**Who and why**
- For a supplier of feed units to a large machine-tool manufacturer, under yearly price talks.
- It needs an AC servo motor with its matching drive, sold as a pair. 10,000 pairs a year.
- Lower to middle price class: cost comes right after the ratings.

**Ratings**
- 2 kW; 7.7 N m continuous, 22 N m peak; 2,500 rpm.
- Supply 200 to 240 V, three-phase.
- Load inertia up to 0.006 kg m²: standstill to full speed, or back, in 0.2 s; one full stop every 6 s.
- Position read to 0.05 degrees.

**Fits the existing machine**
- Flange 130 mm square, pilot 110 h7 and 5 mm high, four M8 bolts on a 145 mm circle.
- Shaft end 57 mm ahead of the flange face, 22 h6 over the front 50 mm, key 6 x 6 x 40, M6 thread in the end.
- The shaft takes 900 N across at the key's middle and 300 N along.
- Bearings last 15,000 h at 1,000 rpm average.
- Motor cables end in 28 mm round plugs, 4 and 15 pins. Drive cables end in D-sub plugs: 25 ways for control, 15 ways high-density for the encoder.

**Size and mass**
- Motor no more than 220 mm long behind the flange face.
- Drive within 60 wide, 180 high, 240 deep. It hangs in a cabinet row on two M4 screws, turned from the front.
- Pair under 13 kg.

**Environment and safety**
- 40 °C around motor and drive. Coolant splashes the motor: IP65, except shaft exit and plugs.
- Mains terminals covered in use, still visible, and reached without a tool.
- Stored voltage under 60 V within 3 minutes of switching off, with a visible warning until then.
- Set up at the drive's front, without a computer.

**The maker**
- A motor and drive maker with its own winding, machining and board assembly.
- Dedicated tools must pay back within two years.
- Final assembly is by hand at benches, so few screws and little adjusting.

The designer's answer:

## What the machine asks of the shaft

7.7 N m at 2,500 rpm (262 rad/s) is 2.0 kW. The rotor comes to about 0.0016 kg m², so the full load makes 0.0076. Reaching full speed in 0.2 s takes 0.0076 × 262 / 0.2 = 10 N m, well inside the 22 N m peak. Each stop returns ½ × 0.0076 × 262² = 261 J, and the drive must get rid of it.

## Main choices

| Choice | Taken | Rejected, and why |
|---|---|---|
| Torque | Direct drive | A smaller, faster motor with a gear stage: 5 arcmin of backlash is already 0.08°, over the 0.05° allowed |
| Rotor | Surface magnets | Induction: at 3 % slip, 60 W of heat arises inside a sealed rotor |
| Motor body | Sawn extrusion between two cast shields | One deep casting: draft over 123 mm leaves about 3 mm to bore away at the deep end; the extrusion leaves 0.7 mm |
| Drive | Upright plate with boards on both sides | Heat sink at the rear: power module and rectifier would need a second board at right angles |

## Winding and current

The stator has 12 slots and 10 poles, one coil on each tooth. The coil heads stand only about 9 mm beyond the 74 mm stack, which keeps the motor short. Each tooth carries 24 turns of two 0.9 mm wires. I estimate 69 V per 1,000 rpm and 1.1 N m/A. At full speed that is 172 V. A 200 V supply gives a loaded bus of about 270 V, and so 270 / √2 = 191 V for the motor; the winding's own voltage drop must fit in between.

Continuous torque takes 7.7 / 1.1 = 7 A. With about 0.34 ohm a phase when hot, copper loss is 3 × 7² × 0.34 = 50 W. Peak torque takes 20 A, or 28 A at the crest; I allow 31 A for saturation and choose a 50 A power module.

The stator is shrunk into the housing with 0.1 mm of interference. Aluminium outgrows steel by 120 × 11e-6 mm per kelvin, so the grip is gone after 76 K. A 4 mm dowel then holds the stator: 22 N m at 60 mm radius is 367 N, or 29 MPa in shear and 18 MPa on the housing, which yields at about 170 MPa.

## 900 N outside the front bearing

The key's middle lies 45.5 mm ahead of the front bearing, and the bearings are 122 mm apart. The front one carries 900 × 167.5 / 122 = 1,240 N. A 6205 (about 14 kN) lasts some 1,450 million turns, or 24,000 h at 1,000 rpm. With 300 N of thrust and the rear bearing's 90 N preload the equivalent load is 0.56 × 1,240 + 1.7 × 390 = 1,360 N, which leaves 18,000 h. The slimmer 6005 (about 11 kN) would reach under 12,000 h.

Shoulders and circlips lock the front bearing both ways, so it takes the 300 N thrust: 7 MPa on the shaft groove's shoulder, where C45 bears over 300 MPa. The rear 6204 floats against a 90 N wave washer. With both fixed, 60 K of warming would push them about 0.08 mm apart.

Bending is worst in the shaft clip's groove: 900 N × 38 mm gives 26 MPa at 23.9 mm diameter, or about 77 MPa with a notch factor of 3. C45 stands about 200 MPa in rotating bending; the 8 MPa of shear at peak torque changes little.

## Closed against coolant, open to heat

There is no motor fan. Grooved flanks and the machine flange carry the heat away. The extrusion also gives the tie-screw channels and the corner notches. Each M8 bolt centre is 9.1 mm from the nearest wall, enough for a 16 mm washer.

O-rings seal both housing joints, gaskets the encoder cover and sockets, and a lip seal the shaft. The four M5 tie screws run outside the O-rings.

The power socket reaches 13 mm below its flange, but the housing there is less than 6 mm thick. A 24 mm riser makes the room. Its leads lie in a loop, so the socket can be lifted out and soldered.

The encoder has 2,500 lines, read as 10,000 steps of 0.036°. Its mounting slots span one electrical period, so it can be phased after its hub is tight.

## Fitting 2 kW into a narrow drive

The bus capacitors are 35 mm tall. Board 1.6, cans 35, air 4, plate 3, fins 22.5 and two 2 mm walls would add up to 70 mm, over the 60 allowed. So the cans pass through a window in the chassis, beside the fins, and the drive is 50 mm wide.

Module and rectifier sit on the plate's left face, with the fins behind them. I expect about 65 W. A 60 × 10 mm fan is sunk in the fins and blows up and down along them. At half its free flow of 30 m³/h the air warms by 13 K, and by about 22 K when the braking resistor, on the same plate, adds its 43 W.

## Stopping energy and stored charge

One stop every 6 s is 261 / 6 = 43 W on a 60 W resistor. Braking starts at 10 N m × 262 = 2.6 kW; 40 ohm at 380 V takes 3.6 kW. Bleeders and lamp together draw 7 mA at 310 V from 1,880 µF, so 310 V falls to 60 V in about 137 s, and 380 V after braking in about 154 s. Capacitors 20 % over nominal stretch that to 185 s, 5 s too long. Bleeders of lower resistance, drawing 8 mA with the lamp, would add 0.3 W of heat but take 185 × 7 / 8 = 162 s. They aren't in the model yet and must go in.

A transparent hinged cover closes the terminals and opens by hand at about 10 N. Five digits and four keys sit behind a flap above it.

## Materials and processes

At this volume I expect moulds and die-casting dies to pay back; laminations come as finished stacks.

| Pieces | Material | Process and what it asks |
|---|---|---|
| Front flange, rear shield, encoder cover, riser | A380 | Die-cast with draft; stock on machined faces |
| Housing | 6063-T6 | Extruded, sawn, bored at both ends; constant section |
| Shaft | C45 | Turned, milled, seal track hardened, seats ground |
| End insulators | PBT-GF30 V0 | Moulded |
| Slot liners, wedges, labels | PET | Die-cut |
| Gaskets | NBR | Die-cut |
| Heat sink chassis | A380 | Die-cast with slides; module seat milled |
| Shells, front panel | PC-ABS V0 | Moulded, 2 mm walls |
| Flap, terminal cover | PC V0 | Moulded |
| Lamp lens | PC | Moulded |
| Earth tab | DC01 | Stamped, nuts welded on, zinc plated |
| Boards | FR4 | Etched and soldered |

Bearings, seals, encoder, sockets, fan and power parts are bought.

## Cables, assembly and service

Phase leads rise through a grommet into the riser; the encoder lead loops under its cover. In the drive a ribbon joins power and control board, and the display plugs in with the front panel. The ribbon and the fan's lead plug into a bay in the control board's rear edge.

The motor is built on its flange: bearing, rotor, shaft clip, seal, stator, rear shield, tie screws. Riser and encoder follow. Direct current locks the rotor while the encoder is turned into phase, the only adjustment.

Chassis, boards and fan are screwed together; shells and front panel snap on. Notches let the panel be prised off again for service.

## Check against the brief

| Target | Verdict |
|---|---|
| 7.7 N m, 2 kW | Current suffices; full speed on a 200 V supply, and winding and heat-sink temperatures at 40 °C, to be tested |
| 22 N m peak | Current suffices; torque near full speed to be tested |
| 0.2 s; a stop every 6 s | Expected from 10 N m and 43 W; torque near full speed and resistor temperature to be tested |
| 0.05° | Encoder step 0.036°; accuracy under load to be tested |
| Flange, shaft, plugs | Met: 130 square, pilot 110 h7 × 5, four 9 mm holes on 145; shaft 57 out, 22 h6 over 50, key 6 × 6 × 40, M6; 28 mm sockets with 4 and 15 pins, D-subs with 25 and 15 ways |
| Bearings 15,000 h | Met by calculation: about 18,000 h with thrust |
| Motor 220 mm | Met: 192 |
| Drive 60 × 180 × 240 | Met: 50.2 × 160 × 210 over label and earth screws |
| 13 kg | Met: estimated 11.5 |
| Two M4 screws from the front | Met; the driver leans about 5° |
| IP65 | To be tested |
| Terminals covered, visible, no tool | Met from the front; the left side stays open for the wires, touch protection there to be tested |
| 60 V in 3 min, with warning | Missed: 185 s after braking with capacitors 20 % high; 137 to 154 s at nominal capacitance. Needs the 8 mA bleeders |
| Set-up without computer | Digits and keys are at the front; the software menu isn't shown and has to be tried |
| Few screws, little adjusting | 20 screws in the motor, 24 in the drive plus 12 terminal screws, one adjustment; bench time to be worked out |
| Price class, tool payback | Not costed; piece costs and tool prices to be worked out before release |

Weak spots, accepted unless marked otherwise:
- At constant full speed and full shaft load, the front bearing lasts only about 7,000 h.
- Cogging may reach 0.37 N m, as neither slots nor magnets are skewed.
- The charge lamp also lights when only the control supply is on. It errs on the safe side, but it doesn't prove a charged bus.
- Not accepted yet: air round the 12 V supply may reach 77 °C. Its parts must be chosen for that heat and their life calculated.
- The shells' thick corners may show slight sink marks.

design.py (build123d, millimetres) builds the pieces and their assembly, and ends with product, the parts list, where each made piece names the folder of its shop programs. Its other words: bodies: what moves as one, the first standing still; joins: how the copies of a body hold; joints: a tree, each at 0 in the pose drawn; holds_by: the pair that keeps a setting, or hand, or load; stops: copies that meet at the end of a range; cables: drawn only; order: each copy with the way it comes from, and how far; show: about six seconds of the product at work; stands: false if it is held, hung or bolted down; mounted: what a wall, door or bench holds; in_place: wound, tied or threaded where it sits; yearly: how many are made in a year; spec: the ratings, loads, sizes and flows of such a product; drives: what moves each axis; tools: tool points with their payload; tolerances: datums, sizes and fits that matter, by piece. Part 1 of 3:

FILE: design.py
"""AC servo kit: a 130 mm flange motor (2 kW, 7.7 N m, 2500 rpm) and its 220 V drive."""
import functools
import math

from build123d import *


# ---------------------------------------------------------------- sizes of the motor
# The motor's pieces have z along the shaft, rearward from the flange face, and y up.
FRAME, FLANGE_T, FLANGE_R, EDGE_BREAK = 130, 14, 8, 0.4  # IEC-style 130 servo flange
PILOT_D, PILOT_H = 109.98, 5  # 110 h7
MOUNT_PCD, MOUNT_D = 145, 9  # for M8 bolts
TIE_PCD, TIE_ANGLE, TIE_D, TIE_L, TIE_CLEAR = 135, 60, 5, 140, 5.8  # ISO 273 coarse: the spigots centre the shields
TIE_SINK_D, TIE_SINK_H = 10.5, 5.5
RIM_R, HUB_R, RECESS_H, FACE_RIB_W, FACE_RIB_H = 48.5, 31.5, 3, 4.5, 2.2
STOCK, CAST_DRAFT, CORE_DRAFT = 0.5, 1.5, 2.5  # machining stock and draft of the die castings
WEB_T, RIB_T, RIBS = 5, 3, 8
SEAL_D, SEAL_OD, SEAL_W, SEAL_DEPTH, SEAL_LIP_D = 25, 40, 7, 7.3, 37
FRONT_BEARING, REAR_BEARING = (25, 52, 15, 33.6), (20, 47, 14, 28.6)  # 6205, 6204: bore, outside, width, inner ring
FRONT_BEARING_Z, FRONT_HUB_END = 3.5, 25
BORE_CLIP_D, BORE_CLIP_W, SHAFT_CLIP_D, SHAFT_CLIP_W = 55, 2.15, 23.9, 1.3  # DIN 472 and DIN 471 grooves
POCKET_R, POCKET_RIM, POCKET_FROM, POCKET_FLOOR = 62.6, 2, 15, 4  # cores in the end shields' corners
CORE_PIN_D, CORE_PIN_ANGLE = 4, 54  # where the corner is too narrow for a pocket

HOUSING_L, HOUSING_BORE, EXTRUDED_BORE = 123, 120, 118.6
SPIGOT_D, SPIGOT_L, SPIGOT_IN_R, LEAD_IN = HOUSING_BORE, 6, 57, 0.5  # the end shields' spigots are a transition fit, H7/js7
NOTCH, NOTCH_OUT = 42, 47.6  # the corner notches clear the mounting bolts
GROOVE_W, GROOVE_PITCH, GROOVE_FIRST, GROOVES, LAND_GROOVES = 2.4, 4.45, 7.2, 8, 4
GROOVE_DEPTHS = (1.7, 2, 2.6, 3.4, 3.4, 2, 1.7, 2.2)  # from the middle of a flank outward
NOTCH_GROOVES, NOTCH_GROOVE_W, NOTCH_GROOVE_H = (51.5, 55.5, 59.5), 1.6, 0.7
ORING_CORD, ORING_CHAMFER = 1.5, 2.1
LEAD_HOLE_D, LEAD_HOLE_Z = 16, 117.5
EARTH_X, EARTH_Z, EARTH_TURN, LUG_T = -11, 108.5, 30, 0.8  # the earth lug lies under the riser, on a spot kept free of paint
DOWEL_D, DOWEL_L, DOWEL_Z, DOWEL_HOLE = 4, 8, 94.5, 3.97  # keeps the stator from turning when the housing is hot

SHIELD_Z, SHIELD_T = FLANGE_T + HOUSING_L, 11
REAR_BEARING_Z, REAR_HUB_R, REAR_HUB_L, SHIELD_HOLE_D, WAVE_H = 126, 28, 13, 17, 2.2
COVER_PILOT_R, COVER_PILOT_H, BOSS_D, COVER_BOSS_Z = 41.7, 3.5, 9, -2
GASKET_T, GASKET_FREE, GASKET_HOLE = 1, 1.2, 33  # the screws squeeze the gaskets by 17 %
BODY_L = 192
COVER_Z = SHIELD_Z + SHIELD_T + GASKET_T
COVER_L, COVER_R, COVER_WALL, COVER_FLANGE_R, COVER_FLANGE_T = BODY_L - COVER_Z, 46, 4, 54.5, 4
COVER_SCREW_R, FLUTE_D = 49, 9  # a flute along the can leads to each screw
SHOULDER_X, SHOULDER_Y, SHOULDER_T, SHOULDER_L = 28, 43, 5, COVER_L - 2.5  # outer corner, root thickness and length of the rib beside each flute
PAD_W, PAD_Y, PAD_T, PAD_HOLE_D, PAD_FOOT, PAD_R = 44, 56, 5, 25, 37, 7
RISER_W, RISER_H, RISER_R, RISER_BORE = 41, 24, 3, 34
POWER_SOCKET_Z, ENCODER_SOCKET_Z = 110.5, 170.5
SOCKET_W, SOCKET_T, SOCKET_PITCH, SOCKET_D, SOCKET_H = 38, 3, 31, 30, 21.5  # YD28 flange socket
SOCKET_TAIL_D, SOCKET_TAIL_L, SOCKET_CUP_L = 24, 8, 5
CAP_D, CAP_RIM_D, CAP_H, CAP_LID_T, CAP_GROOVE, CAP_GRIP = 36.5, 39.5, 17.5, 2, (13.5, 16.5, 0.6), 0.4
STRAP_W, STRAP_T, EYE_D = 11, 1.4, 34
POWER_CAP_TOP, POWER_CAP_TURN, POWER_CAP_TILT, POWER_CAP_DIP = 26.5, -18, 8, -55
ENCODER_CAP_TOP, ENCODER_CAP_TURN = 27, 18
TAUT_STRAP, STRAP_FOLD, STRAP_LEAN = ((17, 23.2), (20.5, 24)), (27, -0.5), 15  # where its front and rear edge leave the rim, and where it folds back
SLACK_STRAP = ((24.5, 7), (23.5, 2.5))  # reach and radius of its upper and lower bend

SHAFT_D, SHAFT_OUT, SHAFT_STEP = 21.99, 57, 7  # 22 h6
END_TAP, END_TAP_L, END_SINK_D = 6, 20, 8.5
KEY_W, KEY_L, KEY_DEPTH, KEY_FROM_END, KEY_HOLE_AT, KEY_TURN = 6, 40, 3.5, 2.5, 10, 30  # DIN 6885
KEYWAY_W = 5.97  # 6 P9
SEAT_FIT, COLLAR_D, NECK_D, TAIL_D = 0.01, 33, 26, 14  # k5 bearing seats
CORE_SEAT_D, CORE_BORE = 30.05, 30
STUB_D, STUB_L, STUB_TAP_L, STUB_SINK_D = 8, 13, 8, 4.2  # 8 h6 centres the encoder's hub

# Active parts: 12 slots, 10 poles, 24 turns of two 0.9 wires in hand a tooth, in star: 69 V per 1000 rpm, 1.1 N m/A
STACK_L, STACK_Z = 74, 32
STATOR_D, STATOR_BORE, SLOTS, TOOTH_W = 120.1, 76, 12, 12
SLOT_MOUTH, SLOT_TOP, SLOT_FLOOR, SLOT_R = 3, 40.3, 53.5, 0.6
LINER_T, LINER_R, WEDGE_T, WEDGE_W = 0.25, 0.5, 1, 8  # the wedge laps each of the liner's lips by 2.5
INSULATOR_T, INSULATOR_H, INSULATOR_WALL, INSULATOR_R = 2.5, 11, 1.5, 56
COIL_IN, COIL_OUT, NEEDLE_LANE = 41.4, 51.7, 2.4  # the winding needle's lane parts neighbouring coils, and so the phases
ROTOR_D, POLES, MAGNET_T, MAGNET_ARC, POLE_RIB_W, POLE_RIB_H, BAND_T = 67, 10, 3.5, 30, 3.2, 1, 0.3
ENCODER_Z, ENCODER_D, ENCODER_L, ENCODER_HUB_D, ENCODER_HUB_OUT, ENCODER_HUB_L = 151.5, 37, 26.5, 12, 4.5, 23.4
WING_R, WING_T, WING_W, WING_SPOKE, WING_SWING = 24, 0.4, 9, 18, 360 / POLES  # the slots span one electrical period
LABEL_T, MOTOR_LABEL, MOTOR_LABEL_Z = 0.2, (32, 43), 58

# ---------------------------------------------------------------- sizes of the drive
# The drive's pieces have x to the right, y rearward from the front face and z up from the bottom.
DRIVE_AT = (-152, -80, 0)
DRIVE_W, DRIVE_H, DRIVE_L = 50, 160, 205
SIDE, WALL, DRAFT, PLAY = DRIVE_W / 2, 2, 0.5, 0.1
SHUT_OFF, INSIDE_R = 3, WALL / 2  # draft where steel shuts on steel; radius between walls
PANEL_L, SHELL_END = 20, 201.3
PLATE_X0, PLATE_X1, PLATE_Y, BACK_T = -5, -2, PANEL_L + 2 * PLAY, 3
STRIP_X, STRIP_END, STRIP_NECK_X, STRIP_NECK = 5, 112, 1.5, (59, 77)  # the chassis' edge shows between the shells
LEDGE_X, LEDGE_Y, LEDGE_DROP, LEDGE_T = 13, 27, 2.3, 2.6
LUGS = ((7.5, 10.5, 27.5, 31.5), (7.5, 10.5, 61.5, 72))  # x0, x1, y0, y1 of the shells' catches
BARB, SIDE_BARB, WINDOW_PLAY = 0.8, 1.2, 0.2
REAR_CATCH_X, REAR_CATCHES = (14, 18), ((18, 28), (132, 142))  # x0, x1; z0, z1 of each
OPENING, LIVE_GAP = (34, 37, 140), 4  # front, lower and upper edge of the chassis' window for tall parts; air round the capacitors' cans
HANG_HOLES, HANG_D = ((20.5, 154.5), (-20.5, 5)), 5
FAN_AT, FAN_X, FAN_S, FAN_T, FAN_P, FAN_GAP = (153.5, 78.5), 10, 60, 10, 50, 0.5
FINS, FIN_PITCH, FIN_Z, FIN_H, FIN_ROOT, FIN_DRAFT = 10, FAN_P / 8, (12, 146), 22.5, 3, 2  # the fan is sunk in the fins and blows along them, up and down
GRILLE_RINGS, GRILLE_SLOT, GRILLE_SPOKE = (8.5, 15.6, 22.7, 29.8), 5.1, 2
SPOKE_RIB = (1.4, 2, 37)  # width, height and reach of the ribs behind the grille's spokes
VENT_FIRST, VENT_PITCH, VENTS, VENT_W, VENT_X, VENT_SILL = 122, 9, 8, 6.6, 0.5, 0.3  # the slots narrow inward, and end just short of the hollow's floor
SCOOP_R = 6  # the hollows along the shells' rear edges: the top and the foot one lead the driver to an M4 mounting screw and clear its washer
TOP_SCOOP, BOTTOM_SCOOP, FOOT_SCOOP = (94, 158, 10.5), (96, 170, 7.8), (100, 176, 10)  # where it starts, where it is full, its size
LABEL_RECESS, LEFT_LABELS = 0.4, ((109, 105.5, 90, 40), (109, 49, 90, 25))  # y, z, length, height
WARNING_LABEL, SEAL_LABEL, SEAL_LABEL_AT = (50, 23.5), (40, 58), (68, 79.5)
POST_D = 7
POWER_POSTS = ((30, 147), (126, 147), (25, 11), (124, 11), (192, 19), (192, 147))  # y, z; the last one earths the filter capacitor
CONTROL_POSTS = ((28, 30), (28, 100), (73, 12), (73, 146))  # y, z; the first two earth the ports' shells
BOARD_T, BOARD_HOLE, BOARD_R = 1.6, 3.2, 1.5
POWER_X, CONTROL_X, DISPLAY_Y = -17, 17.3, 9.2  # the boards' component faces
POWER_BOARD, POWER_NOTCH = (14.5, 197, 6, 153), (131, 14)  # y0, y1, z0, z1; its rear lower corner
CONTROL_BOARD, CONTROL_NOTCH = (3, 78, 4.5, 151), (19.6, 92)  # y0, y1, z0, z1; its front upper corner
PLUG_BAY = (56, 36, 84)  # y, z0, z1 of the bay in its rear edge, where ribbon and fan are plugged in
DISPLAY_BOARD, DISPLAY_SCREWS = (-21, 21, 123.5, 156.2), ((0, 153.2), (9, 127))
PAD_X, MODULE_AT, MODULE_SIZE, MODULE_PITCH, MODULE_T = -7.5, (150, 62), (31, 52.5), 46, 5.6
BRIDGE_AT, BRIDGE_SIZE, BRIDGE_T, ACCESS_D = (150, 124), (25, 35), 4.6, 7
CAPACITOR_Y, CAPACITOR_STEP, CAPACITOR_COUNT, CAPACITOR_D, CAPACITOR_H = 103, 32, 4, 30, 35  # they share 9 A of ripple at 2 kW
RESISTOR_AT, RESISTOR_SIZE, RESISTOR_PITCH, RESISTOR_LUG, RESISTOR_FOOT = (193.5, 80), (14, 90, 18), 82, 9, 2
TERMINALS, TERMINAL_PITCH, TERMINAL_Z, TERMINAL_AXIS, TERMINAL_H = 12, 8.25, 66.25, 5.7, 12.7
BAY_X, BAY_Z0, BAY_Z1, BAY_DEPTH, BAY_RIBS = 0.2, 15, 117.5, 9, (41.5, 74.5)
COVER_T, COVER_PIVOT, COVER_PIN_D, COVER_SWING, SADDLE, PIVOT_PLAY = 1.5, (-2.3, 2.5), 2.6, 90, 1.5, 0.2
FLAP_Z, FLAP_T, FLAP_PIVOT, FLAP_PIN_D, EAR_Y, EAR_Z = 126.5, 1.5, (5, 156.4), 3, 10.4, 151
FLAP_SKIRT, NAIL_GAP, NAIL_W = 5, 1.2, 12  # the flap wraps round both sides, and a finger nail goes under its lower edge
RIB_W, RIB_NOTCH_X, BEAD_Y, BEAD_H, BEAD_RAMP = 1.5, -22.8, 6.5, 0.4, 25  # a bead on each of the bay's ribs
CLIP_X, CLIP_T, CLIP_L, CLIP_GRIP = (-21, -18.5), 1.1, 7.2, 0.05  # the cover's two forks hook behind the beads and let go at 10 N
CHEEK_D, CHEEK_GRIP = 5.4, 0.15  # the flap's ears are sprung against these faces
PORT_X, BLANK_Z, BLANK_SIZE, BLANK_GAP, BLANK_SUNK = 11, 106.6, (14, 32), 1, 0.6
CONTROL_PORT, ENCODER_PORT = (63, 47.04, 38.4), (20.4, 24.99, 16.3)  # D-sub B and E: z, jack posts apart, shell length
PORT_SLOT, JACK_L = 10.5, 5.4
TAB_X0, TAB_Z, TAB_H, TAB_T, TAB_R, TAB_FACE = -22, 7.4, 9.6, 2, 1, -0.4
EARTH_SCREWS, TAB_SCREW, TAB_LEG_Z = (-17.2, -7.8), (34, 11), (6.5, 15.5)
LENS_X, LENS_Z, LENS_W, LENS_H = -12, FLAP_Z + 0.55, 9.5, 3.8  # its gate mark stays clear of the ledge below
LAMP_X, LAMP_Y, LAMP_Z, GUIDE_D, GUIDE_END = POWER_X + 6, 24, 128.4, 2.5, 16.5  # the charge lamp on the power board, and its light guide
KEYS_X, KEYS_Z, DIGITS_Z, DIGITS_SIZE = (-15, -5, 5, 15), 135, 145, (37.5, 10, 5.5)
RIBBON_PORT, FAN_PORT, RESISTOR_PORT = (28, 9, 9), (7.4, 6, 7), (12, 8.5, 9.5)  # keyed wire sockets
POWER_RIBBON_AT, RESISTOR_PORT_AT = (63, 54.5), (39.5, 62)  # on the power board
FAN_PORT_Z = 77  # on the control board, where the ribbon's socket is level with the power board's
LINK_Z, LINK_WAYS, LINK_PITCH, LINK_PIN, LINK_PIN_L, LINK_SOCKET_H = 141, 6, 2.54, 0.64, 6, 8.5  # the display plugs on as the front panel snaps in
TERMINAL_PIN_Y, CAPACITOR_PITCH, RESISTOR_PORT_PITCH = 19, 10, 7.92  # the large leads
CONTROL_LOCK_Y, ENCODER_LOCK_Y, PORT_LOCK_D = CONTROL_BOARD[0] + 9.12, CONTROL_BOARD[0] + 10.89, 3.2  # the D-subs' board locks
SIDE_CATCHES, SIDE_CATCH_Y, END_CATCH_X, END_CATCH_Y, CATCH_W, CATCH_L, TONGUE_T, PRISE_L = (35, 125), 25.2, 15.5, 23.8, 7, 2.1, 1.4, 2

PITCH = {3: 0.5, 4: 0.7, 5: 0.8, 6: 1}
CLEAR = {3: 3.4, 4: 4.5}
LOW = (Align.CENTER, Align.CENTER, Align.MIN)


# ---------------------------------------------------------------- shared features
def polar(radius, angle):
    return radius * math.cos(math.radians(angle)), radius * math.sin(math.radians(angle))


def ring_of(radius, first, count):
    return [polar(radius, first + 360 / count * k) for k in range(count)]


def square_of(pitch, x=0, y=0):
    return [(x + a * pitch / 2, y + b * pitch / 2) for a, b in ((-1, -1), (1, -1), (1, 1), (-1, 1))]


def outline(plane, points, radius=0):
    """A closed polygon on a plane; a third number in a point rounds that corner."""
    path, count = [], len(points)
    for k, p in enumerate(points):
        corner, r = Vector(*p[:2]), p[2] if len(p) > 2 else radius
        back, ahead = ((Vector(*points[n % count][:2]) - corner).normalized() for n in (k - 1, k + 1))
        half = math.radians(back.get_angle(ahead)) / 2
        run, bulge = r / math.tan(half), r / math.sin(half) - r
        path.append((corner + back * run, corner + (back + ahead).normalized() * bulge, corner + ahead * run) if r else (corner,))
    edges = []
    for here, after in zip(path, path[1:] + path[:1]):
        edges += [Edge.make_three_point_arc(*here)] if len(here) > 1 else []
        edges.append(Edge.make_line(here[-1], after[0]))
    face = Face(Wire(edges))
    return plane * (face if face.normal_at().Z > 0 else -face)


def patch(plane, u0, u1, v0, v1, radius=0):
    return outline(plane, [(u0, v0), (u1, v0), (u1, v1), (u0, v1)], radius)


def across(x):
    """The drive's (y, z) plane at x, facing right."""
    return Plane.YZ.offset(x)


def facing(y):
    """The drive's (x, z) plane at y, facing the front."""
    return Plane.XZ.offset(-y)


def level(z):
    return Plane.XY.offset(z)


def block(x0, x1, y0, y1, z0, z1):
    return Solid.make_box(abs(x1 - x0), abs(y1 - y0), abs(z1 - z0), Plane((min(x0, x1), min(y0, y1), min(z0, z1))))


def drafted(face, amount, draft):
    """A face drawn out along its normal (or against it), narrowing by the draft angle."""
    return Solid.extrude_taper(face if amount > 0 else -face, face.normal_at() * amount, draft)


def pin(at, way, d, length, draft=0):
    plane = Plane(at, z_dir=way)
    return Solid.make_cone(d / 2, d / 2 - length * math.tan(math.radians(draft)), length, plane) if draft else Solid.make_cylinder(d / 2, length, plane)


def turned(points):
    """A solid of revolution about z from (radius, z) corners."""
    return Solid.revolve(outline(Plane.XZ, points), 360, Axis.Z)


def countersink(at, way, d):
    """Breaks the edge of a hole's mouth, through the machining stock too."""
    return pin(Vector(at) - Vector(way) * STOCK, way, d + 2 * (EDGE_BREAK + STOCK), d / 4, 45)


def tap_drill_depth(d, depth):
    return depth + 3 * PITCH[d]


def tapped(at, way, d, depth):
    """A blind metric thread, with the tap drill's run-out and point under it."""
    core, deep = (d - PITCH[d]) / 2, tap_drill_depth(d, depth)
    return Plane(at, z_dir=way) * turned([(0, 0), (d / 2, 0), (d / 2, depth), (core, depth), (core, deep), (0, deep + 0.6 * core)])


# ---------------------------------------------------------------- motor: made pieces
TIE_HOLES = ring_of(TIE_PCD / 2, TIE_ANGLE, 4)
SPARE_HOLES = ring_of(TIE_PCD / 2, 90 - TIE_ANGLE, 4)
MOUNT_HOLES = ring_of(MOUNT_PCD / 2, 45, 4)
FACE_HOLES = [(*p, MOUNT_D) for p in MOUNT_HOLES] + [(*p, TIE_SINK_D) for p in TIE_HOLES]
COVER_HOLES = ring_of(COVER_SCREW_R, 45, 4)
WING_HOLES = ring_of(WING_R, 0, 2)
BORE_CLIP_Z = FRONT_BEARING_Z + FRONT_BEARING[2]
REAR_FLOOR = REAR_BEARING_Z + REAR_BEARING[2] + WAVE_H - SHIELD_Z
WING_Z = ENCODER_Z + ENCODER_HUB_OUT - WING_T


def corner_pockets(face, depth, bosses):
    """The cores that thin a shield's four corners outside the O-ring, round its bosses (x, y, diameter)."""
    z, way, reach = face.center().Z, (0, 0, math.copysign(1, depth)), abs(depth) + 1
    solid = [pin((x, y, z), way, d, reach, -CORE_DRAFT) for x, y, d in [(0, 0, 2 * POCKET_R), *bosses]]
    solid += [drafted(patch(level(z), -a, a, -b, b), way[2] * reach, -CORE_DRAFT) for a, b in ((FRAME, POCKET_FROM), (POCKET_FROM, FRAME))]
    return [pocket for pocket in drafted(face, depth, CORE_DRAFT).cut(*solid).solids() if pocket.volume > 150]


@functools.cache
def flange_casting():
    floor, back = RECESS_H - PILOT_H, RECESS_H - PILOT_H + WEB_T
    pilot, seal, lip, seat = PILOT_D / 2 + STOCK, SEAL_OD / 2 - STOCK, SEAL_LIP_D / 2 - STOCK, FRONT_BEARING[1] / 2 - 0.3
    spigot, end, shoulder = SPIGOT_D / 2 + STOCK, FLANGE_T + SPIGOT_L, SEAL_DEPTH - PILOT_H - STOCK
    with BuildPart() as casting:
        add(drafted(patch(level(-STOCK), -FRAME / 2, FRAME / 2, -FRAME / 2, FRAME / 2, FLANGE_R), FLANGE_T + 2 * STOCK, CAST_DRAFT))
        chamfer(casting.faces().sort_by(Axis.Z)[-1].edges(), STOCK + EDGE_BREAK)
        Cylinder(SPIGOT_IN_R + 1.5, 4 * FLANGE_T, mode=Mode.SUBTRACT)
        add(turned([(spigot + 0.2, -STOCK), (pilot + 0.2, -STOCK), (pilot, -PILOT_H), (RIM_R + 0.2, -PILOT_H, 0.6), (RIM_R - 0.2, floor, 1),
                    (HUB_R + 0.2, floor, 1), (HUB_R - 0.2, -PILOT_H, 1), (seal + 0.1, -PILOT_H), (seal - 0.3, shoulder), (lip, shoulder),
                    (lip + 0.3, FRONT_BEARING_Z + 0.3), (seat - 0.7, FRONT_BEARING_Z + 0.3), (seat, FRONT_HUB_END), (HUB_R - 0.6, FRONT_HUB_END),
                    (HUB_R + 0.2, back, 1.5), (SPIGOT_IN_R - 0.7, back, 1.5), (SPIGOT_IN_R, end), (spigot, end), (spigot + 0.2, FLANGE_T + STOCK)]))
        face_rib = drafted(patch(level(floor + 0.2), HUB_R - 2, RIM_R + 2, -FACE_RIB_W / 2, FACE_RIB_W / 2), -FACE_RIB_H - 0.2, 12)
        with PolarLocations(0, 4, 45):
            add(face_rib)
        rib = drafted(patch(level(back - 0.5), HUB_R - 2, SPIGOT_IN_R + 1, -RIB_T / 2, RIB_T / 2), FLANGE_T - back - 2, CORE_DRAFT)
        with PolarLocations(0, RIBS, 180 / RIBS):
            add(rib)
        bosses, rim = [(*p, MOUNT_D + 6) for p in MOUNT_HOLES] + [(*p, TIE_SINK_D + 3) for p in TIE_HOLES], FRAME / 2 - POCKET_RIM
        pockets = corner_pockets(patch(level(FLANGE_T + STOCK), -rim, rim, -rim, rim, FLANGE_R - POCKET_RIM), POCKET_FLOOR - FLANGE_T - STOCK, bosses)
        cored = [pin((x, y, FLANGE_T + STOCK), (0, 0, -1), d - 0.5, FLANGE_T + 2 * STOCK, CORE_DRAFT) for holes, d in ((MOUNT_HOLES, MOUNT_D), (TIE_HOLES, TIE_CLEAR)) for x, y in holes]
        mouths = [countersink((x, y, FLANGE_T), (0, 0, -1), MOUNT_D) for x, y in MOUNT_HOLES]
        add(pockets + cored + mouths, mode=Mode.SUBTRACT)
    return casting.part


def make_front_flange():
    pilot, spigot, end, seal, seat = PILOT_D / 2, SPIGOT_D / 2, FLANGE_T + SPIGOT_L, SEAL_OD / 2, FRONT_BEARING[1] / 2
    with BuildPart() as flange:
        add(flange_casting())
        add(turned([(FRAME, 0), (pilot, 0), (pilot, LEAD_IN - PILOT_H), (pilot - 1.5, -PILOT_H - 1), (FRAME, -PILOT_H - 1)]), mode=Mode.SUBTRACT)
        add(turned([(FRAME, FLANGE_T), (spigot, FLANGE_T), (spigot, end - LEAD_IN), (spigot - 1.5, end + 1), (FRAME, end + 1)]), mode=Mode.SUBTRACT)
        add(turned([(0, -PILOT_H - 1), (seal + 1.5, -PILOT_H - 1), (seal, LEAD_IN - PILOT_H), (seal, SEAL_DEPTH - PILOT_H), (SEAL_LIP_D / 2, SEAL_DEPTH - PILOT_H),
                    (SEAL_LIP_D / 2, FRONT_BEARING_Z), (seat, FRONT_BEARING_Z), (seat, BORE_CLIP_Z), (BORE_CLIP_D / 2, BORE_CLIP_Z),
                    (BORE_CLIP_D / 2, BORE_CLIP_Z + BORE_CLIP_W), (seat, BORE_CLIP_Z + BORE_CLIP_W), (seat, FRONT_HUB_END - LEAD_IN),
                    (seat + 1.5, FRONT_HUB_END + 1), (0, FRONT_HUB_END + 1)]), mode=Mode.SUBTRACT)
        face = flange.faces().filter_by(Plane.XY).filter_by_position(Axis.Z, -0.01, 0.01).sort_by(SortBy.AREA)[-1]
        chamfer(face.outer_wire().edges(), EDGE_BREAK)
        with Locations(*MOUNT_HOLES):
            Cylinder(MOUNT_D / 2, FLANGE_T, align=LOW, mode=Mode.SUBTRACT)
        with Locations(*TIE_HOLES):
            Cylinder(TIE_CLEAR / 2, FLANGE_T, align=LOW, mode=Mode.SUBTRACT)
            Cylinder(TIE_SINK_D / 2, TIE_SINK_H, align=LOW, mode=Mode.SUBTRACT)
        add([countersink((x, y, 0), (0, 0, 1), d) for x, y, d in FACE_HOLES], mode=Mode.SUBTRACT)
    return flange.part


def notched_square(radius=1, inset=0):
    """The body's outline: a square with a notch at each corner."""
    half, notch = FRAME / 2 - inset, NOTCH - inset
    quarter = [(half, notch), (NOTCH_OUT, notch), (notch, NOTCH_OUT), (notch, half)]
    return [(a * x - b * y, b * x + a * y, radius) for a, b in ((1, 0), (0, 1), (-1, 0), (0, -1)) for x, y in quarter]


@functools.cache
def housing_profile():
    grooves = []
    for turn in (0, 90, 180, 270):
        flank = Plane.XY.rotated((0, 0, turn))
        for side in (-1, 1):
            for k in range(GROOVES - LAND_GROOVES if turn == 90 else 0, GROOVES):  # the top keeps a land for riser and label
                at = side * (GROOVE_FIRST + k * GROOVE_PITCH)
                grooves.append(patch(flank, FRAME / 2 - GROOVE_DEPTHS[k], FRAME, at - GROOVE_W / 2, at + GROOVE_W / 2, 0.5))
            grooves += [patch(flank, x - NOTCH_GROOVE_W / 2, x + NOTCH_GROOVE_W / 2, side * NOTCH - NOTCH_GROOVE_H, side * NOTCH + NOTCH_GROOVE_H, 0.4) for x in NOTCH_GROOVES]
    with BuildSketch(mode=Mode.PRIVATE) as profile:
        add(outline(Plane.XY, notched_square()))
        Circle(EXTRUDED_BORE / 2, mode=Mode.SUBTRACT)
        with Locations(*TIE_HOLES, *SPARE_HOLES):
            Circle(TIE_CLEAR / 2, mode=Mode.SUBTRACT)
        add(grooves, mode=Mode.SUBTRACT)
    return profile.sketch


STATOR_STOP = STACK_Z + STACK_L - FLANGE_T  # the shoulder that the stator is shrunk against
REAR_RECESS = HOUSING_L - SPIGOT_L - 1
RISER_HOLES = square_of(SOCKET_PITCH, 0, POWER_SOCKET_Z - FLANGE_T)


def make_housing():
    bore, mouth = HOUSING_BORE / 2, HOUSING_BORE / 2 + ORING_CHAMFER
    with BuildPart() as housing:
        extrude(housing_profile(), HOUSING_L)
        stator_seat = turned([(0, 0), (mouth, 0), (bore, ORING_CHAMFER), (bore, STATOR_STOP), (0, STATOR_STOP)])
        shield_seat = turned([(0, HOUSING_L), (mouth, HOUSING_L), (bore, HOUSING_L - ORING_CHAMFER), (bore, REAR_RECESS), (0, REAR_RECESS)])
        lead_hole = pin((0, FRAME / 2, LEAD_HOLE_Z - FLANGE_T), (0, -1, 0), LEAD_HOLE_D, 10)
        threads = [pin((x, FRAME / 2, z), (0, -1, 0), 3, 10) for x, z in RISER_HOLES]  # M3
        dowel_hole = pin((0, FRAME / 2, DOWEL_Z - FLANGE_T), (0, -1, 0), DOWEL_HOLE, 10)
        threads.append(pin((EARTH_X, FRAME / 2, EARTH_Z - FLANGE_T), (0, -1, 0), 4, 10))  # M4
        add([stator_seat, shield_seat, lead_hole, dowel_hole, *threads], mode=Mode.SUBTRACT)
    return housing.part


@functools.cache
def shield_casting():
    spigot, seat, web, back = SPIGOT_D / 2 + STOCK, REAR_BEARING[1] / 2 - 0.3, SHIELD_T - WEB_T, SHIELD_T
    pilot, top, hole = COVER_PILOT_R, SHIELD_T + COVER_PILOT_H, SHIELD_HOLE_D / 2
    with BuildPart() as casting:
        add(drafted(outline(level(-STOCK), notched_square(1.5)), SHIELD_T + STOCK, CAST_DRAFT))
        Cylinder(SPIGOT_IN_R + 1.5, 4 * SHIELD_T, mode=Mode.SUBTRACT)
        add(turned([(spigot + 0.2, -STOCK), (spigot, -SPIGOT_L), (SPIGOT_IN_R, -SPIGOT_L), (SPIGOT_IN_R - 0.6, web, 1.5), (REAR_HUB_R + 0.7, web, 1.5),
                    (REAR_HUB_R, -REAR_HUB_L), (seat, -REAR_HUB_L), (seat - 0.7, REAR_FLOOR - STOCK), (hole, REAR_FLOOR - STOCK), (hole + 0.5, back),
                    (pilot - 3.3, back, 0.8), (pilot - 3, top), (pilot - 0.3, top), (pilot, back), (spigot + 0.2, back)]))
        rib = drafted(patch(level(web + 0.5), REAR_HUB_R - 1, SPIGOT_IN_R + 1, -RIB_T / 2, RIB_T / 2), -web, 3)
        with PolarLocations(0, RIBS):
            add(rib)
        add([pin((x, y, web), (0, 0, -1), BOSS_D, web - COVER_BOSS_Z, 3) for x, y in COVER_HOLES])
        add([pin((x, y, back), (0, 0, 1), BOSS_D - 1, WING_Z - SHIELD_Z - back, 3) for x, y in WING_HOLES])
        pockets = corner_pockets(outline(level(-STOCK), notched_square(1.5, POCKET_RIM)), SHIELD_T + STOCK - POCKET_FLOOR, [(*p, TIE_D + 8) for p in TIE_HOLES])
        pockets += [pin((x, y, -STOCK), (0, 0, 1), CORE_PIN_D, SHIELD_T + STOCK - POCKET_FLOOR, CORE_DRAFT) for x, y in ring_of(POCKET_R + CORE_PIN_D / 2, CORE_PIN_ANGLE, 4)]
        add(pockets + [pin((x, y, -STOCK), (0, 0, 1), TIE_D - 1.1, SHIELD_T + STOCK, CORE_DRAFT) for x, y in TIE_HOLES], mode=Mode.SUBTRACT)
    return casting.part


COVER_TAP_L, WING_TAP_L = 8, 6.5


def make_rear_shield():
    spigot, seat = SPIGOT_D / 2, REAR_BEARING[1] / 2
    with BuildPart() as shield:
        add(shield_casting())
        add(turned([(FRAME, 0), (spigot, 0), (spigot, LEAD_IN - SPIGOT_L), (spigot - 1.5, -SPIGOT_L - 1), (FRAME, -SPIGOT_L - 1)]), mode=Mode.SUBTRACT)
        add(turned([(0, -REAR_HUB_L - 1), (seat + 1.5, -REAR_HUB_L - 1), (seat, LEAD_IN - REAR_HUB_L), (seat, REAR_FLOOR), (0, REAR_FLOOR)]), mode=Mode.SUBTRACT)
        with Locations(*TIE_HOLES):
            Cylinder(TIE_D / 2, SHIELD_T, align=LOW, mode=Mode.SUBTRACT)  # M5
        add([tapped((x, y, SHIELD_T), (0, 0, -1), 4, COVER_TAP_L) for x, y in COVER_HOLES], mode=Mode.SUBTRACT)
        add([tapped((x, y, WING_Z - SHIELD_Z), (0, 0, -1), 3, WING_TAP_L) for x, y in WING_HOLES], mode=Mode.SUBTRACT)
    return shield.part


PAD_HOLES = square_of(SOCKET_PITCH, 0, ENCODER_SOCKET_Z - COVER_Z)
PAD_RISE = 1.5  # stock and draft on the socket's pad


@functools.cache
def cover_casting():
    lean, room, inner = math.tan(math.radians(CAST_DRAFT)), COVER_L - COVER_WALL, COVER_R - COVER_WALL
    with BuildPart() as casting:
        add(turned([(0, 0), (COVER_FLANGE_R, 0), (COVER_FLANGE_R - 0.3, COVER_FLANGE_T, 1), (COVER_R - 0.1, COVER_FLANGE_T, 0.8),
                    (COVER_R - lean * COVER_L, COVER_L, 2), (0, COVER_L)]))
        half, top = PAD_W / 2, PAD_Y + PAD_RISE
        add(drafted(outline(Plane.XY, [(-half, PAD_FOOT, PAD_R), (half, PAD_FOOT, PAD_R), (half, top, 2), (-half, top, 2)]), COVER_L, CAST_DRAFT))
        shoulder = drafted(patch(Plane.XY, -SHOULDER_X, SHOULDER_T - SHOULDER_X, SHOULDER_X, SHOULDER_Y, 1.5), SHOULDER_L, CAST_DRAFT)
        with PolarLocations(0, len(COVER_HOLES)):
            add(shoulder)
        add([pin((x, y, COVER_FLANGE_T), (0, 0, 1), FLUTE_D, COVER_L, -CAST_DRAFT) for x, y in COVER_HOLES], mode=Mode.SUBTRACT)
        add(turned([(0, 0), (inner, 0), (inner - lean * room, room, 2), (0, room)]), mode=Mode.SUBTRACT)
        add(drafted(patch(Plane.XY, COVER_WALL - PAD_W / 2, PAD_W / 2 - COVER_WALL, 20, PAD_Y - PAD_T + 0.5, 1.5), room, CAST_DRAFT), mode=Mode.SUBTRACT)
    return casting.part


def make_encoder_cover():
    with BuildPart() as cover:
        add(cover_casting())
        add(block(-PAD_W, PAD_W, PAD_Y, FRAME, -1, COVER_L + 1), mode=Mode.SUBTRACT)
        add(pin((0, PAD_Y, ENCODER_SOCKET_Z - COVER_Z), (0, -1, 0), PAD_HOLE_D, 8), mode=Mode.SUBTRACT)
        add([pin((x, PAD_Y, z), (0, -1, 0), 3, 8) for x, z in PAD_HOLES], mode=Mode.SUBTRACT)  # M3
        with Locations(*COVER_HOLES):
            Cylinder(CLEAR[4] / 2, COVER_FLANGE_T, align=LOW, mode=Mode.SUBTRACT)
    return cover.part


def make_connector_riser():
    half = RISER_W / 2
    with BuildPart() as riser:
        add(drafted(patch(Plane.XY, -half, half, -half, half, RISER_R), RISER_H, 1))
        add(pin((0, 0, 0), (0, 0, 1), RISER_BORE, RISER_H, 2), mode=Mode.SUBTRACT)
        add([pin((x, y, 0), (0, 0, 1), CLEAR[3] + 1.3, RISER_H, CAST_DRAFT) for x, y in square_of(SOCKET_PITCH)], mode=Mode.SUBTRACT)  # cored
    return riser.part


def make_socket_gasket():
    with BuildPart() as gasket:
        with BuildSketch():
            RectangleRounded(RISER_W, RISER_W, RISER_R)
            Circle(GASKET_HOLE / 2, mode=Mode.SUBTRACT)
            with Locations(*square_of(SOCKET_PITCH)):
                Circle(3 / 2, mode=Mode.SUBTRACT)  # closes round the M3 screw, whose thread runs into the motor
        extrude(amount=GASKET_FREE)
    return gasket.part


def make_cover_gasket():
    with BuildPart() as gasket:
        with BuildSketch():
            Circle(COVER_FLANGE_R)
            Rectangle(PAD_W, PAD_Y, align=(Align.CENTER, Align.MIN))
            Circle(COVER_R - COVER_WALL, mode=Mode.SUBTRACT)
            Rectangle(PAD_W - 2 * COVER_WALL, PAD_Y - PAD_T, align=(Align.CENTER, Align.MIN), mode=Mode.SUBTRACT)
            with Locations(*COVER_HOLES):
                Circle(CLEAR[4] / 2, mode=Mode.SUBTRACT)
        extrude(amount=GASKET_FREE)
    return gasket.part


# Diameter and rear end of each step: output, seal and front bearing, collar, core seat, neck, rear bearing, tail, encoder stub
SHAFT_STEPS = ((SHAFT_D, -SHAFT_STEP), (FRONT_BEARING[0] + SEAT_FIT, BORE_CLIP_Z), (COLLAR_D, STACK_Z), (CORE_SEAT_D, STACK_Z + STACK_L + 2),
               (NECK_D, REAR_BEARING_Z), (REAR_BEARING[0] + SEAT_FIT, REAR_BEARING_Z + REAR_BEARING[2] + 1), (TAIL_D, ENCODER_Z), (STUB_D, ENCODER_Z + STUB_L))
SHAFT_END = SHAFT_STEPS[-1][1]
KEY_Z = KEY_FROM_END + KEY_L / 2 - SHAFT_OUT


def shaft_contour():
    """(radius, z) from the output end to the encoder end, with a lead-in on every outer corner."""
    points, start, before = [], -SHAFT_OUT, 0
    for k, (d, end) in enumerate(SHAFT_STEPS):
        after = SHAFT_STEPS[k + 1][0] if k + 1 < len(SHAFT_STEPS) else 0
        points += [(d / 2 - LEAD_IN, start), (d / 2, start + LEAD_IN)] if d > before else [(d / 2, start)]
        points += [(d / 2, end - LEAD_IN), (d / 2 - LEAD_IN, end)] if d > after else [(d / 2, end)]
        start, before = end, d
    return points


def make_shaft():
    with BuildPart() as shaft:
        add(turned([(0, -SHAFT_OUT), *shaft_contour(), (0, SHAFT_END)]))
        add(turned([(SHAFT_CLIP_D / 2, FRONT_BEARING_Z), (COLLAR_D, FRONT_BEARING_Z), (COLLAR_D, FRONT_BEARING_Z - SHAFT_CLIP_W),
                    (SHAFT_CLIP_D / 2, FRONT_BEARING_Z - SHAFT_CLIP_W)]), mode=Mode.SUBTRACT)
        add(tapped((0, 0, -SHAFT_OUT), (0, 0, 1), END_TAP, END_TAP_L), mode=Mode.SUBTRACT)
        add(tapped((0, 0, SHAFT_END), (0, 0, -1), 3, STUB_TAP_L), mode=Mode.SUBTRACT)
        for d, z, way in ((END_SINK_D, -SHAFT_OUT, 1), (STUB_SINK_D, SHAFT_END, -1)):  # 60 degree centres, DIN 332
            add(turned([(0, z), (d / 2, z), (0, z + way * d / 2 / math.tan(math.radians(30)))]), mode=Mode.SUBTRACT)
        with BuildSketch(Plane((0, SHAFT_D / 2 - KEY_DEPTH, KEY_Z), (0, 0, 1), (0, 1, 0))):
            SlotOverall(KEY_L, KEYWAY_W)
        extrude(amount=KEY_W, mode=Mode.SUBTRACT)
    return shaft.part


HALF_SLOT = math.pi / SLOTS


def slot_half_width(s):
    """Half the width of a slot between parallel teeth, s from the axis."""
    return s * math.tan(HALF_SLOT) - TOOTH_W / 2 / math.cos(HALF_SLOT)


def slot_corners():
    """One slot about +x, open to the bore."""
    side = [(STATOR_BORE / 2 - 2, SLOT_MOUTH / 2, 0), (SLOT_TOP, SLOT_MOUTH / 2, 0.3), (SLOT_TOP, slot_half_width(SLOT_TOP), 0.25), (SLOT_FLOOR, slot_half_width(SLOT_FLOOR), SLOT_R)]
    return [(s, -w, r) for s, w, r in side] + side[::-1]


def make_end_insulator():
    flange, rim = COIL_IN - 0.2, INSULATOR_R - INSULATOR_WALL
    slot = outline(Plane.XY, [p[:2] for p in slot_corners()])
    with BuildPart() as insulator:
        with BuildSketch():
            Circle(INSULATOR_R)
            Circle(flange - INSULATOR_WALL - 1, mode=Mode.SUBTRACT)
            with PolarLocations(0, SLOTS):
                add(slot, mode=Mode.SUBTRACT)
        extrude(amount=INSULATOR_T)
        add(turned([(rim, INSULATOR_T), (INSULATOR_R, INSULATOR_T), (INSULATOR_R - 0.15, INSULATOR_H), (rim + 0.15, INSULATOR_H)]))
        cheek = drafted(patch(level(INSULATOR_T), flange - INSULATOR_WALL, flange, 0.2 - TOOTH_W / 2, TOOTH_W / 2 - 0.2), INSULATOR_H - INSULATOR_T - 2, 1)
        with PolarLocations(0, SLOTS, 180 / SLOTS):
            add(cheek)  # keeps the coil's head out of the bore
    return insulator.part


LINER_L = STACK_L + 2 * INSULATOR_T


def make_slot_liner():
    """Film that lines the slot, with a lip folded under each tooth tip as far as the slot's mouth."""
    def half(inset, radius):
        top, floor, flank = SLOT_TOP + inset, SLOT_FLOOR - inset, inset / math.cos(HALF_SLOT)
        return [(floor, slot_half_width(floor) - flank, radius), (top, slot_half_width(top) - flank, radius), (top, SLOT_MOUTH / 2, 0)]

    side = half(0, LINER_R + LINER_T) + half(LINER_T, LINER_R)[::-1]
    with BuildPart() as liner:
        extrude(outline(Plane.XY, side + [(s, -w, r) for s, w, r in side[::-1]]), LINER_L)
    return liner.part


def make_slot_wedge():
    with BuildPart() as wedge:
        with BuildSketch():
            RectangleRounded(WEDGE_W, LINER_L, 1)
        extrude(amount=WEDGE_T)
    return wedge.part


def film(width, height):
    with BuildPart() as label:
        with BuildSketch():
            RectangleRounded(width, height, 1.5)
        extrude(amount=LABEL_T)
    return label.part


def make_motor_label():
    return film(*MOTOR_LABEL)


# ---------------------------------------------------------------- motor: bought pieces
def make_stator_core():  # 148 interlocked sheets of 0.5
    slot = outline(Plane.XY, slot_corners())
    with BuildPart() as core:
        with BuildSketch():
            Circle(STATOR_D / 2)
            Circle(STATOR_BORE / 2, mode=Mode.SUBTRACT)
            with PolarLocations(0, SLOTS):
                add(slot, mode=Mode.SUBTRACT)
        extrude(amount=STACK_L)
        add(pin((0, FRAME / 2, DOWEL_Z - STACK_Z), (0, -1, 0), DOWEL_D, DOWEL_L), mode=Mode.SUBTRACT)  # drilled through the housing's hole after shrinking
    return core.part


def make_stator_dowel():
    r = DOWEL_D / 2
    with BuildPart() as dowel:
        add(turned([(0, 0), (r - 0.4, 0), (r, 0.4), (r, DOWEL_L - 0.4), (r - 0.4, DOWEL_L), (0, DOWEL_L)]))
    return dowel.part


def make_lead_grommet():
    r = LEAD_HOLE_D / 2
    with BuildPart() as grommet:
        add(turned([(r - 2, 1.5, 0.6), (r + 1.2, 1.5, 0.4), (r + 1.2, 0), (r + 0.25, 0), (r + 0.25, -6), (r - 0.5, -7), (r - 2, -7, 0.6)]))
    return grommet.part


def make_rotor_core():  # 148 interlocked sheets of 0.5
    with BuildPart() as core:
        with BuildSketch():
            Circle(ROTOR_D / 2)
            with PolarLocations(ROTOR_D / 2, POLES, 180 / POLES):
                RectangleRounded(2 * POLE_RIB_H, POLE_RIB_W, 0.3)  # ribs that space the magnets
            Circle(CORE_BORE / 2, mode=Mode.SUBTRACT)
        extrude(amount=STACK_L)
    return core.part


def coil_build(u):
    """How far a coil stands off its tooth, u from the axis."""
    return u * math.tan(HALF_SLOT) - NEEDLE_LANE / 2 / math.cos(HALF_SLOT) - TOOTH_W / 2


def make_coil():
    with BuildPart() as coil:
        for u in (COIL_IN, COIL_OUT):
            build = coil_build(u)
            with BuildSketch(Plane.YZ.offset(u)):
                RectangleRounded(TOOTH_W + 2 * build, LINER_L + 2 * build, build)
        loft()
        with BuildSketch(Plane.YZ):
            Rectangle(TOOTH_W + 2 * LINER_T, LINER_L)
        extrude(amount=FRAME, mode=Mode.SUBTRACT)
    return coil.part


def make_magnet():
    with BuildPart() as magnet:
        revolve(patch(Plane.XZ.rotated((0, 0, -MAGNET_ARC / 2)), ROTOR_D / 2, ROTOR_D / 2 + MAGNET_T, 0, STACK_L), Axis.Z, MAGNET_ARC)
    return magnet.part


def ring(bore, outside, width):
    with BuildPart() as part:
        Cylinder(outside / 2, width, align=LOW)
        Cylinder(bore / 2, width, align=LOW, mode=Mode.SUBTRACT)
    return part.part


def make_magnet_band():
    return ring(ROTOR_D + 2 * MAGNET_T, ROTOR_D + 2 * MAGNET_T + 2 * BAND_T, STACK_L)


def outer_ring(bearing):
    _, outside, width, inner = bearing
    r, lip, face = outside / 2, inner / 2 + 0.05, (outside + inner) / 4 + 0.5
    with BuildPart() as part:
        add(turned([(lip, 0.3), (face, 0.3), (face, 0), (r, 0, 0.6), (r, width, 0.6), (face, width), (face, width - 0.3), (lip, width - 0.3), *raceway(lip, width)]))
    return part.part


def raceway(r, width):
    """Where the balls lock the two rings along the axis."""
    return [(r, width / 2 + 1.2), (r - 0.8, width / 2 + 0.8), (r - 0.8, width / 2 - 0.8), (r, width / 2 - 1.2)]


def inner_ring(bearing):
    bore, _, width, inner = bearing
    with BuildPart() as part:
        add(turned([(bore / 2, 0, 0.6), (bore / 2, width, 0.6), (inner / 2, width), *raceway(inner / 2, width), (inner / 2, 0)]))
    return part.part


def make_front_bearing_outer():
    return outer_ring(FRONT_BEARING)


def make_front_bearing_inner():
    return inner_ring(FRONT_BEARING)


def make_rear_bearing_outer():
    return outer_ring(REAR_BEARING)


def make_rear_bearing_inner():
    return inner_ring(REAR_BEARING)


def make_shaft_seal():
    r, h, w = SEAL_D / 2, (SEAL_OD - SEAL_D) / 2, SEAL_W
    case = [(0.93, 0), (1, 0.1), (1, 0.9), (0.93, 1), (0.76, 1), (0.72, 0.95), (0.72, 0.28)]
    lip = [(0.3, 0.28), (0.25, 0.42), (0.3, 0.56), (0.3, 0.76), (0.36, 0.8), (0.36, 0.88), (0.3, 0.95), (0.23, 0.95), (0, 0.72), (0.205, 0.28), (0.22, 0)]
    with BuildPart() as seal:
        add(turned([(r + a * h, b * w) for a, b in case] + [(r + a * w, b * w) for a, b in lip]))
    return seal.part


def make_bore_circlip():
    thick, lug, wide, hole, gap, outer = 2, 6.7, 4.7, 2.5, 7.6, BORE_CLIP_D / 2  # DIN 472 52 x 2
    eyes = [polar(outer - lug + hole, -90 + side * 15.7) for side in (-1, 1)]
    with BuildPart() as clip:
        with BuildSketch():
            Circle(outer)
            with Locations((0, -0.2 * wide)):
                Circle(outer - 0.8 * wide, mode=Mode.SUBTRACT)
            with Locations(*eyes):
                Circle(hole)
            Rectangle(gap, 2 * outer, align=(Align.CENTER, Align.MAX), mode=Mode.SUBTRACT)
            with Locations(*eyes):
                Circle(hole / 2, mode=Mode.SUBTRACT)
        extrude(amount=thick)
    return clip.part


def make_shaft_circlip():
    thick, lug, wide, hole, gap, inner = 1.2, 4.4, 3, 2, 4.2, SHAFT_CLIP_D / 2  # DIN 471 25 x 1.2
    eyes = [polar(inner + lug - hole, -90 + side * 16.6) for side in (-1, 1)]
    with BuildPart() as clip:
        with BuildSketch():
            with Locations((0, 0.2 * wide)):
                Circle(inner + 0.8 * wide)
            with Locations(*eyes):
                Circle(hole)
            Circle(inner, mode=Mode.SUBTRACT)
            Rectangle(gap, 2 * inner, align=(Align.CENTER, Align.MAX), mode=Mode.SUBTRACT)
            with Locations(*eyes):
                Circle(hole / 2, mode=Mode.SUBTRACT)
        extrude(amount=thick)
    return clip.part

def make_wave_washer():
    outside, bore, thick = 46.6, 39.2, 0.6  # free height 3.94
    wave = (WAVE_H - thick) / 2
    edges = [Edge.make_spline([(*polar(d / 2, 10 * k), wave + wave * math.cos(math.radians(30 * k))) for k in range(36)], periodic=True) for d in (bore, outside)]
    with BuildPart() as washer:
        extrude(Face.make_surface_from_curves(*edges), amount=thick, dir=(0, 0, 1))
    return washer.part


def make_o_ring():
    with BuildPart() as seal:
        Torus(HOUSING_BORE / 2 + ORING_CORD / 2, ORING_CORD / 2)
    return seal.part


def make_key():
    with BuildPart() as key:
        with BuildSketch():
            SlotOverall(KEY_L, KEY_W)
            with Locations((KEY_HOLE_AT - KEY_L / 2, 0)):
                Circle(1.5, mode=Mode.SUBTRACT)  # M3 jacking hole
        extrude(amount=KEY_W)
        chamfer(key.faces().sort_by(Axis.Z)[-1].edges(), 0.3)
    return key.part


def make_encoder_body():
    with BuildPart() as body:
        with BuildSketch(level(ENCODER_HUB_OUT - WING_T)):
            Circle(ENCODER_D / 2 - 4)
            Rectangle(2 * WING_R, WING_SPOKE)  # the winged spring mount, with arc slots for phasing
            arc = Edge.make_circle(WING_R, start_angle=-WING_SWING, end_angle=WING_SWING)
            with PolarLocations(0, len(WING_HOLES)):
                SlotArc(arc, WING_W)
                SlotArc(arc, CLEAR[3], mode=Mode.SUBTRACT)
        extrude(amount=WING_T)
        with Locations((0, 0, ENCODER_HUB_OUT)):
            Cylinder(ENCODER_D / 2, ENCODER_L - ENCODER_HUB_OUT, align=LOW)
        Cylinder(ENCODER_HUB_D / 2 + 0.05, ENCODER_HUB_L + 0.1, align=LOW, mode=Mode.SUBTRACT)
        Cylinder(3.5, ENCODER_L, align=LOW, mode=Mode.SUBTRACT)
    return body.part


def make_encoder_hub():
    with BuildPart() as hub:
        Cylinder(ENCODER_HUB_D / 2, ENCODER_HUB_L, align=LOW)
        Cylinder(4, 15, align=LOW, mode=Mode.SUBTRACT)
        Cylinder(CLEAR[3] / 2, ENCODER_HUB_L, align=LOW, mode=Mode.SUBTRACT)
    return hub.part


POWER_PINS = ring_of(6.5, 45, 4)
ENCODER_PINS = ring_of(8.5, 0, 10) + ring_of(3.8, 0, 5)


def flange_socket(pins, pin_d):
    with BuildPart() as socket:
        with BuildSketch():
            RectangleRounded(SOCKET_W, SOCKET_W, 3.5)
            with Locations(*square_of(SOCKET_PITCH)):
                Circle(CLEAR[3] / 2, mode=Mode.SUBTRACT)
        extrude(amount=SOCKET_T)
        add(turned([(0, -SOCKET_TAIL_L), (SOCKET_TAIL_D / 2, -SOCKET_TAIL_L), (SOCKET_TAIL_D / 2, 1), (SOCKET_D / 2, 1), (SOCKET_D / 2, SOCKET_H - 1),
                    (SOCKET_D / 2 - 1, SOCKET_H), (SOCKET_TAIL_D / 2 + 0.5, SOCKET_H), (SOCKET_TAIL_D / 2 + 0.5, 8), (0, 8)]))
        add(block(-1, 1, SOCKET_TAIL_D / 2 - 1, SOCKET_TAIL_D / 2 + 1, 8, SOCKET_H - 1))  # the plug's key
        with Locations(*[(x, y, -SOCKET_TAIL_L - SOCKET_CUP_L) for x, y in pins]):
            Cylinder(pin_d / 2, SOCKET_TAIL_L + SOCKET_CUP_L + SOCKET_H - 5, align=LOW)
    return socket.part


def make_power_socket():
    return flange_socket(POWER_PINS, 3)


def make_encoder_socket():
    return flange_socket(ENCODER_PINS, 1.5)


def cap_body():
    """A cap as moulded, with the top of its lid at the origin."""
    rim, skirt, (inner, outer, deep), room = CAP_RIM_D / 2, CAP_D / 2, CAP_GROOVE, SOCKET_TAIL_D / 2 + 0.5
    with BuildPart(mode=Mode.PRIVATE) as body:
        add(turned([(0, -CAP_LID_T), (room, -CAP_LID_T), (room, -CAP_H), (skirt, -CAP_H, 0.8), (skirt, -CAP_LID_T), (rim, -CAP_LID_T, 0.6), (rim, 0, 0.8),
                    (outer, 0), (outer - 0.4, -deep), (inner + 0.4, -deep), (inner, 0), (0, 0)]))
        extrude(patch(level(0.1 - CAP_LID_T), -rim - 5, 1 - skirt, -4.5, 4.5, 3), CAP_LID_T - 0.3)  # pull tab
    return body.part


def strap_edge(plane, path):
    """The side of a strap that follows (x, z, bend radius) points from the lid to the eye."""
    points = [Vector(x, z) for x, z, _ in path]
    ways = [(b - a).normalized() for a, b in zip(points, points[1:])]
    sides = {1: [], -1: []}
    for point, before, after, (*_, radius) in zip(points, ways[:1] + ways, ways + ways[-1:], path):
        mitre, bend = Vector(0, 0, 1).cross(before + after) / (1 + before.dot(after)), math.copysign(1, before.cross(after).Z)
        for side, corners in sides.items():
            corner = point + mitre * side * STRAP_T / 2
            corners.append((corner.X, corner.Y, radius and radius - bend * side * STRAP_T / 2))
    return outline(plane, sides[1] + sides[-1][::-1])


def fitted_cap(body, strap):
    """The cap pushed over its socket, with the tether's eye round the socket's neck."""
    with BuildPart() as cap:
        add([body, strap, pin((0, 0, SOCKET_T), (0, 0, 1), EYE_D, STRAP_T + 0.2)])
        Cylinder(SOCKET_D / 2 - CAP_GRIP, SOCKET_H, align=LOW, mode=Mode.SUBTRACT)
    return cap.part


STRAP_END = (SOCKET_D / 2 - 2, SOCKET_T + STRAP_T / 2 + 0.1, 0)


def make_dust_cap():
    (upper, upper_r), (lower, lower_r), lid = *SLACK_STRAP, ENCODER_CAP_TOP - CAP_LID_T / 2
    edge = strap_edge(facing(-STRAP_W / 2), [(CAP_GROOVE[1] + 0.5, lid, 0), (upper, lid, upper_r), (lower, STRAP_END[1], lower_r), STRAP_END])
    return fitted_cap(Pos(0, 0, ENCODER_CAP_TOP) * cap_body(), Solid.extrude(edge, (0, STRAP_W, 0)))


def make_power_dust_cap():
    pivot = Axis((0, 0, POWER_CAP_TOP - 0.6 * CAP_H), (*polar(1, POWER_CAP_DIP + 90), 0))
    body = (Pos(0, 0, POWER_CAP_TOP) * Rot(0, 0, POWER_CAP_TURN) * cap_body()).rotate(pivot, POWER_CAP_TILT)
    eye, edges = STRAP_END[1] / math.cos(math.radians(STRAP_LEAN)), []
    for side, (x, z) in zip((-1, 1), TAUT_STRAP):
        plane = Plane((0, side * STRAP_W / 2, 0), (1, 0, 0), (0, *polar(-1, STRAP_LEAN)))
        edges.append(strap_edge(plane, [(x - 3, z + 0.3, 0), (x, z, 1.5), (*STRAP_FOLD, 1.3), (SOCKET_W / 2 + 1.5, eye, 2), (STRAP_END[0], eye, 0)]).outer_wire())
    return fitted_cap(body, Solid.make_loft(edges, ruled=True))


def make_earth_lug():
    with BuildPart() as lug:
        with BuildSketch():
            Circle(4.25)
            Rectangle(8, 3.4, align=(Align.MIN, Align.CENTER))
            Circle(2.15, mode=Mode.SUBTRACT)
        extrude(amount=LUG_T)
        add(pin((7, 0, 2), (1, 0, 0), 4, 9))
    return lug.part


def shank(d, length):
    return turned([(0, 0), (d / 2, 0), (d / 2, 0.12 * d - length), (0.38 * d, -length), (0, -length)])


def cap_screw(d, length):
    head, key = {3: (5.5, 2.5), 4: (7, 3), 5: (8.5, 4)}[d]
    with BuildPart() as screw:
        add(turned([(0, 0), (head / 2, 0), (head / 2, 0.9 * d), (head / 2 - 0.08 * d, d), (0, d)]))
        add(shank(d, length))
        with BuildSketch(level(0.45 * d)):
            RegularPolygon(key / 2, 6, major_radius=False)
        extrude(amount=d, mode=Mode.SUBTRACT)
    return screw.part


def pan_screw(d, length):
    head, high = {2.2: (4.2, 1.8), 3: (5.6, 2.4), 4: (8, 3.1)}[d]
    with BuildPart() as screw:
        add(turned([(0, 0), (head / 2, 0), (head / 2, high, 0.55 * high), (0, high)]))
        add(shank(d, length))
        with BuildSketch(level(0.42 * high)):
            Rectangle(0.55 * head, 0.13 * head)
            Rectangle(0.13 * head, 0.55 * head)
        extrude(amount=high, mode=Mode.SUBTRACT)
    return screw.part


def make_tie_screw():
    return cap_screw(TIE_D, TIE_L)


def make_cover_screw():
    return cap_screw(4, 12)


def make_encoder_screw():
    return cap_screw(3, 16)


def make_riser_screw():
    return pan_screw(3, 35)


def make_screw_m3x6():
    return pan_screw(3, 6)


def make_screw_m3x10():
    return pan_screw(3, 10)


LOCK_WASHER_T, BONDING_WASHER_T, WASHER_T = 0.8, 0.9, 0.8


def make_lock_washer():
    return ring(3.1, 6.2, LOCK_WASHER_T)


def make_bonding_washer():
    return ring(4.1, 7.6, BONDING_WASHER_T)


def make_earth_washer():
    return ring(4.3, 9, WASHER_T)


# ---------------------------------------------------------------- drive: made pieces
MID_H, BACK_Y = DRIVE_H / 2, DRIVE_L - BACK_T
FAN_POSTS = square_of(FAN_P, *FAN_AT)
MODULE_SCREWS = [(MODULE_AT[0], MODULE_AT[1] + side * MODULE_PITCH / 2) for side in (-1, 1)]
RESISTOR_SCREWS = [(RESISTOR_AT[0], RESISTOR_AT[1] + side * RESISTOR_PITCH / 2) for side in (-1, 1)]
CAPACITORS = [(CAPACITOR_Y, MID_H + CAPACITOR_STEP * (k - (CAPACITOR_COUNT - 1) / 2)) for k in range(CAPACITOR_COUNT)]
CAN_ROOM = CAPACITOR_D / 2 + LIVE_GAP
PAD_SPAN = (MODULE_AT[0] - 17.5, MODULE_AT[0] + 17.5, MODULE_AT[1] - 29, BRIDGE_AT[1] + 19)
POST_TAP_L, SEAT_TAP_L, SHORT_BOSS, SEAT_BOSS = 7, 6.5, 3, 5
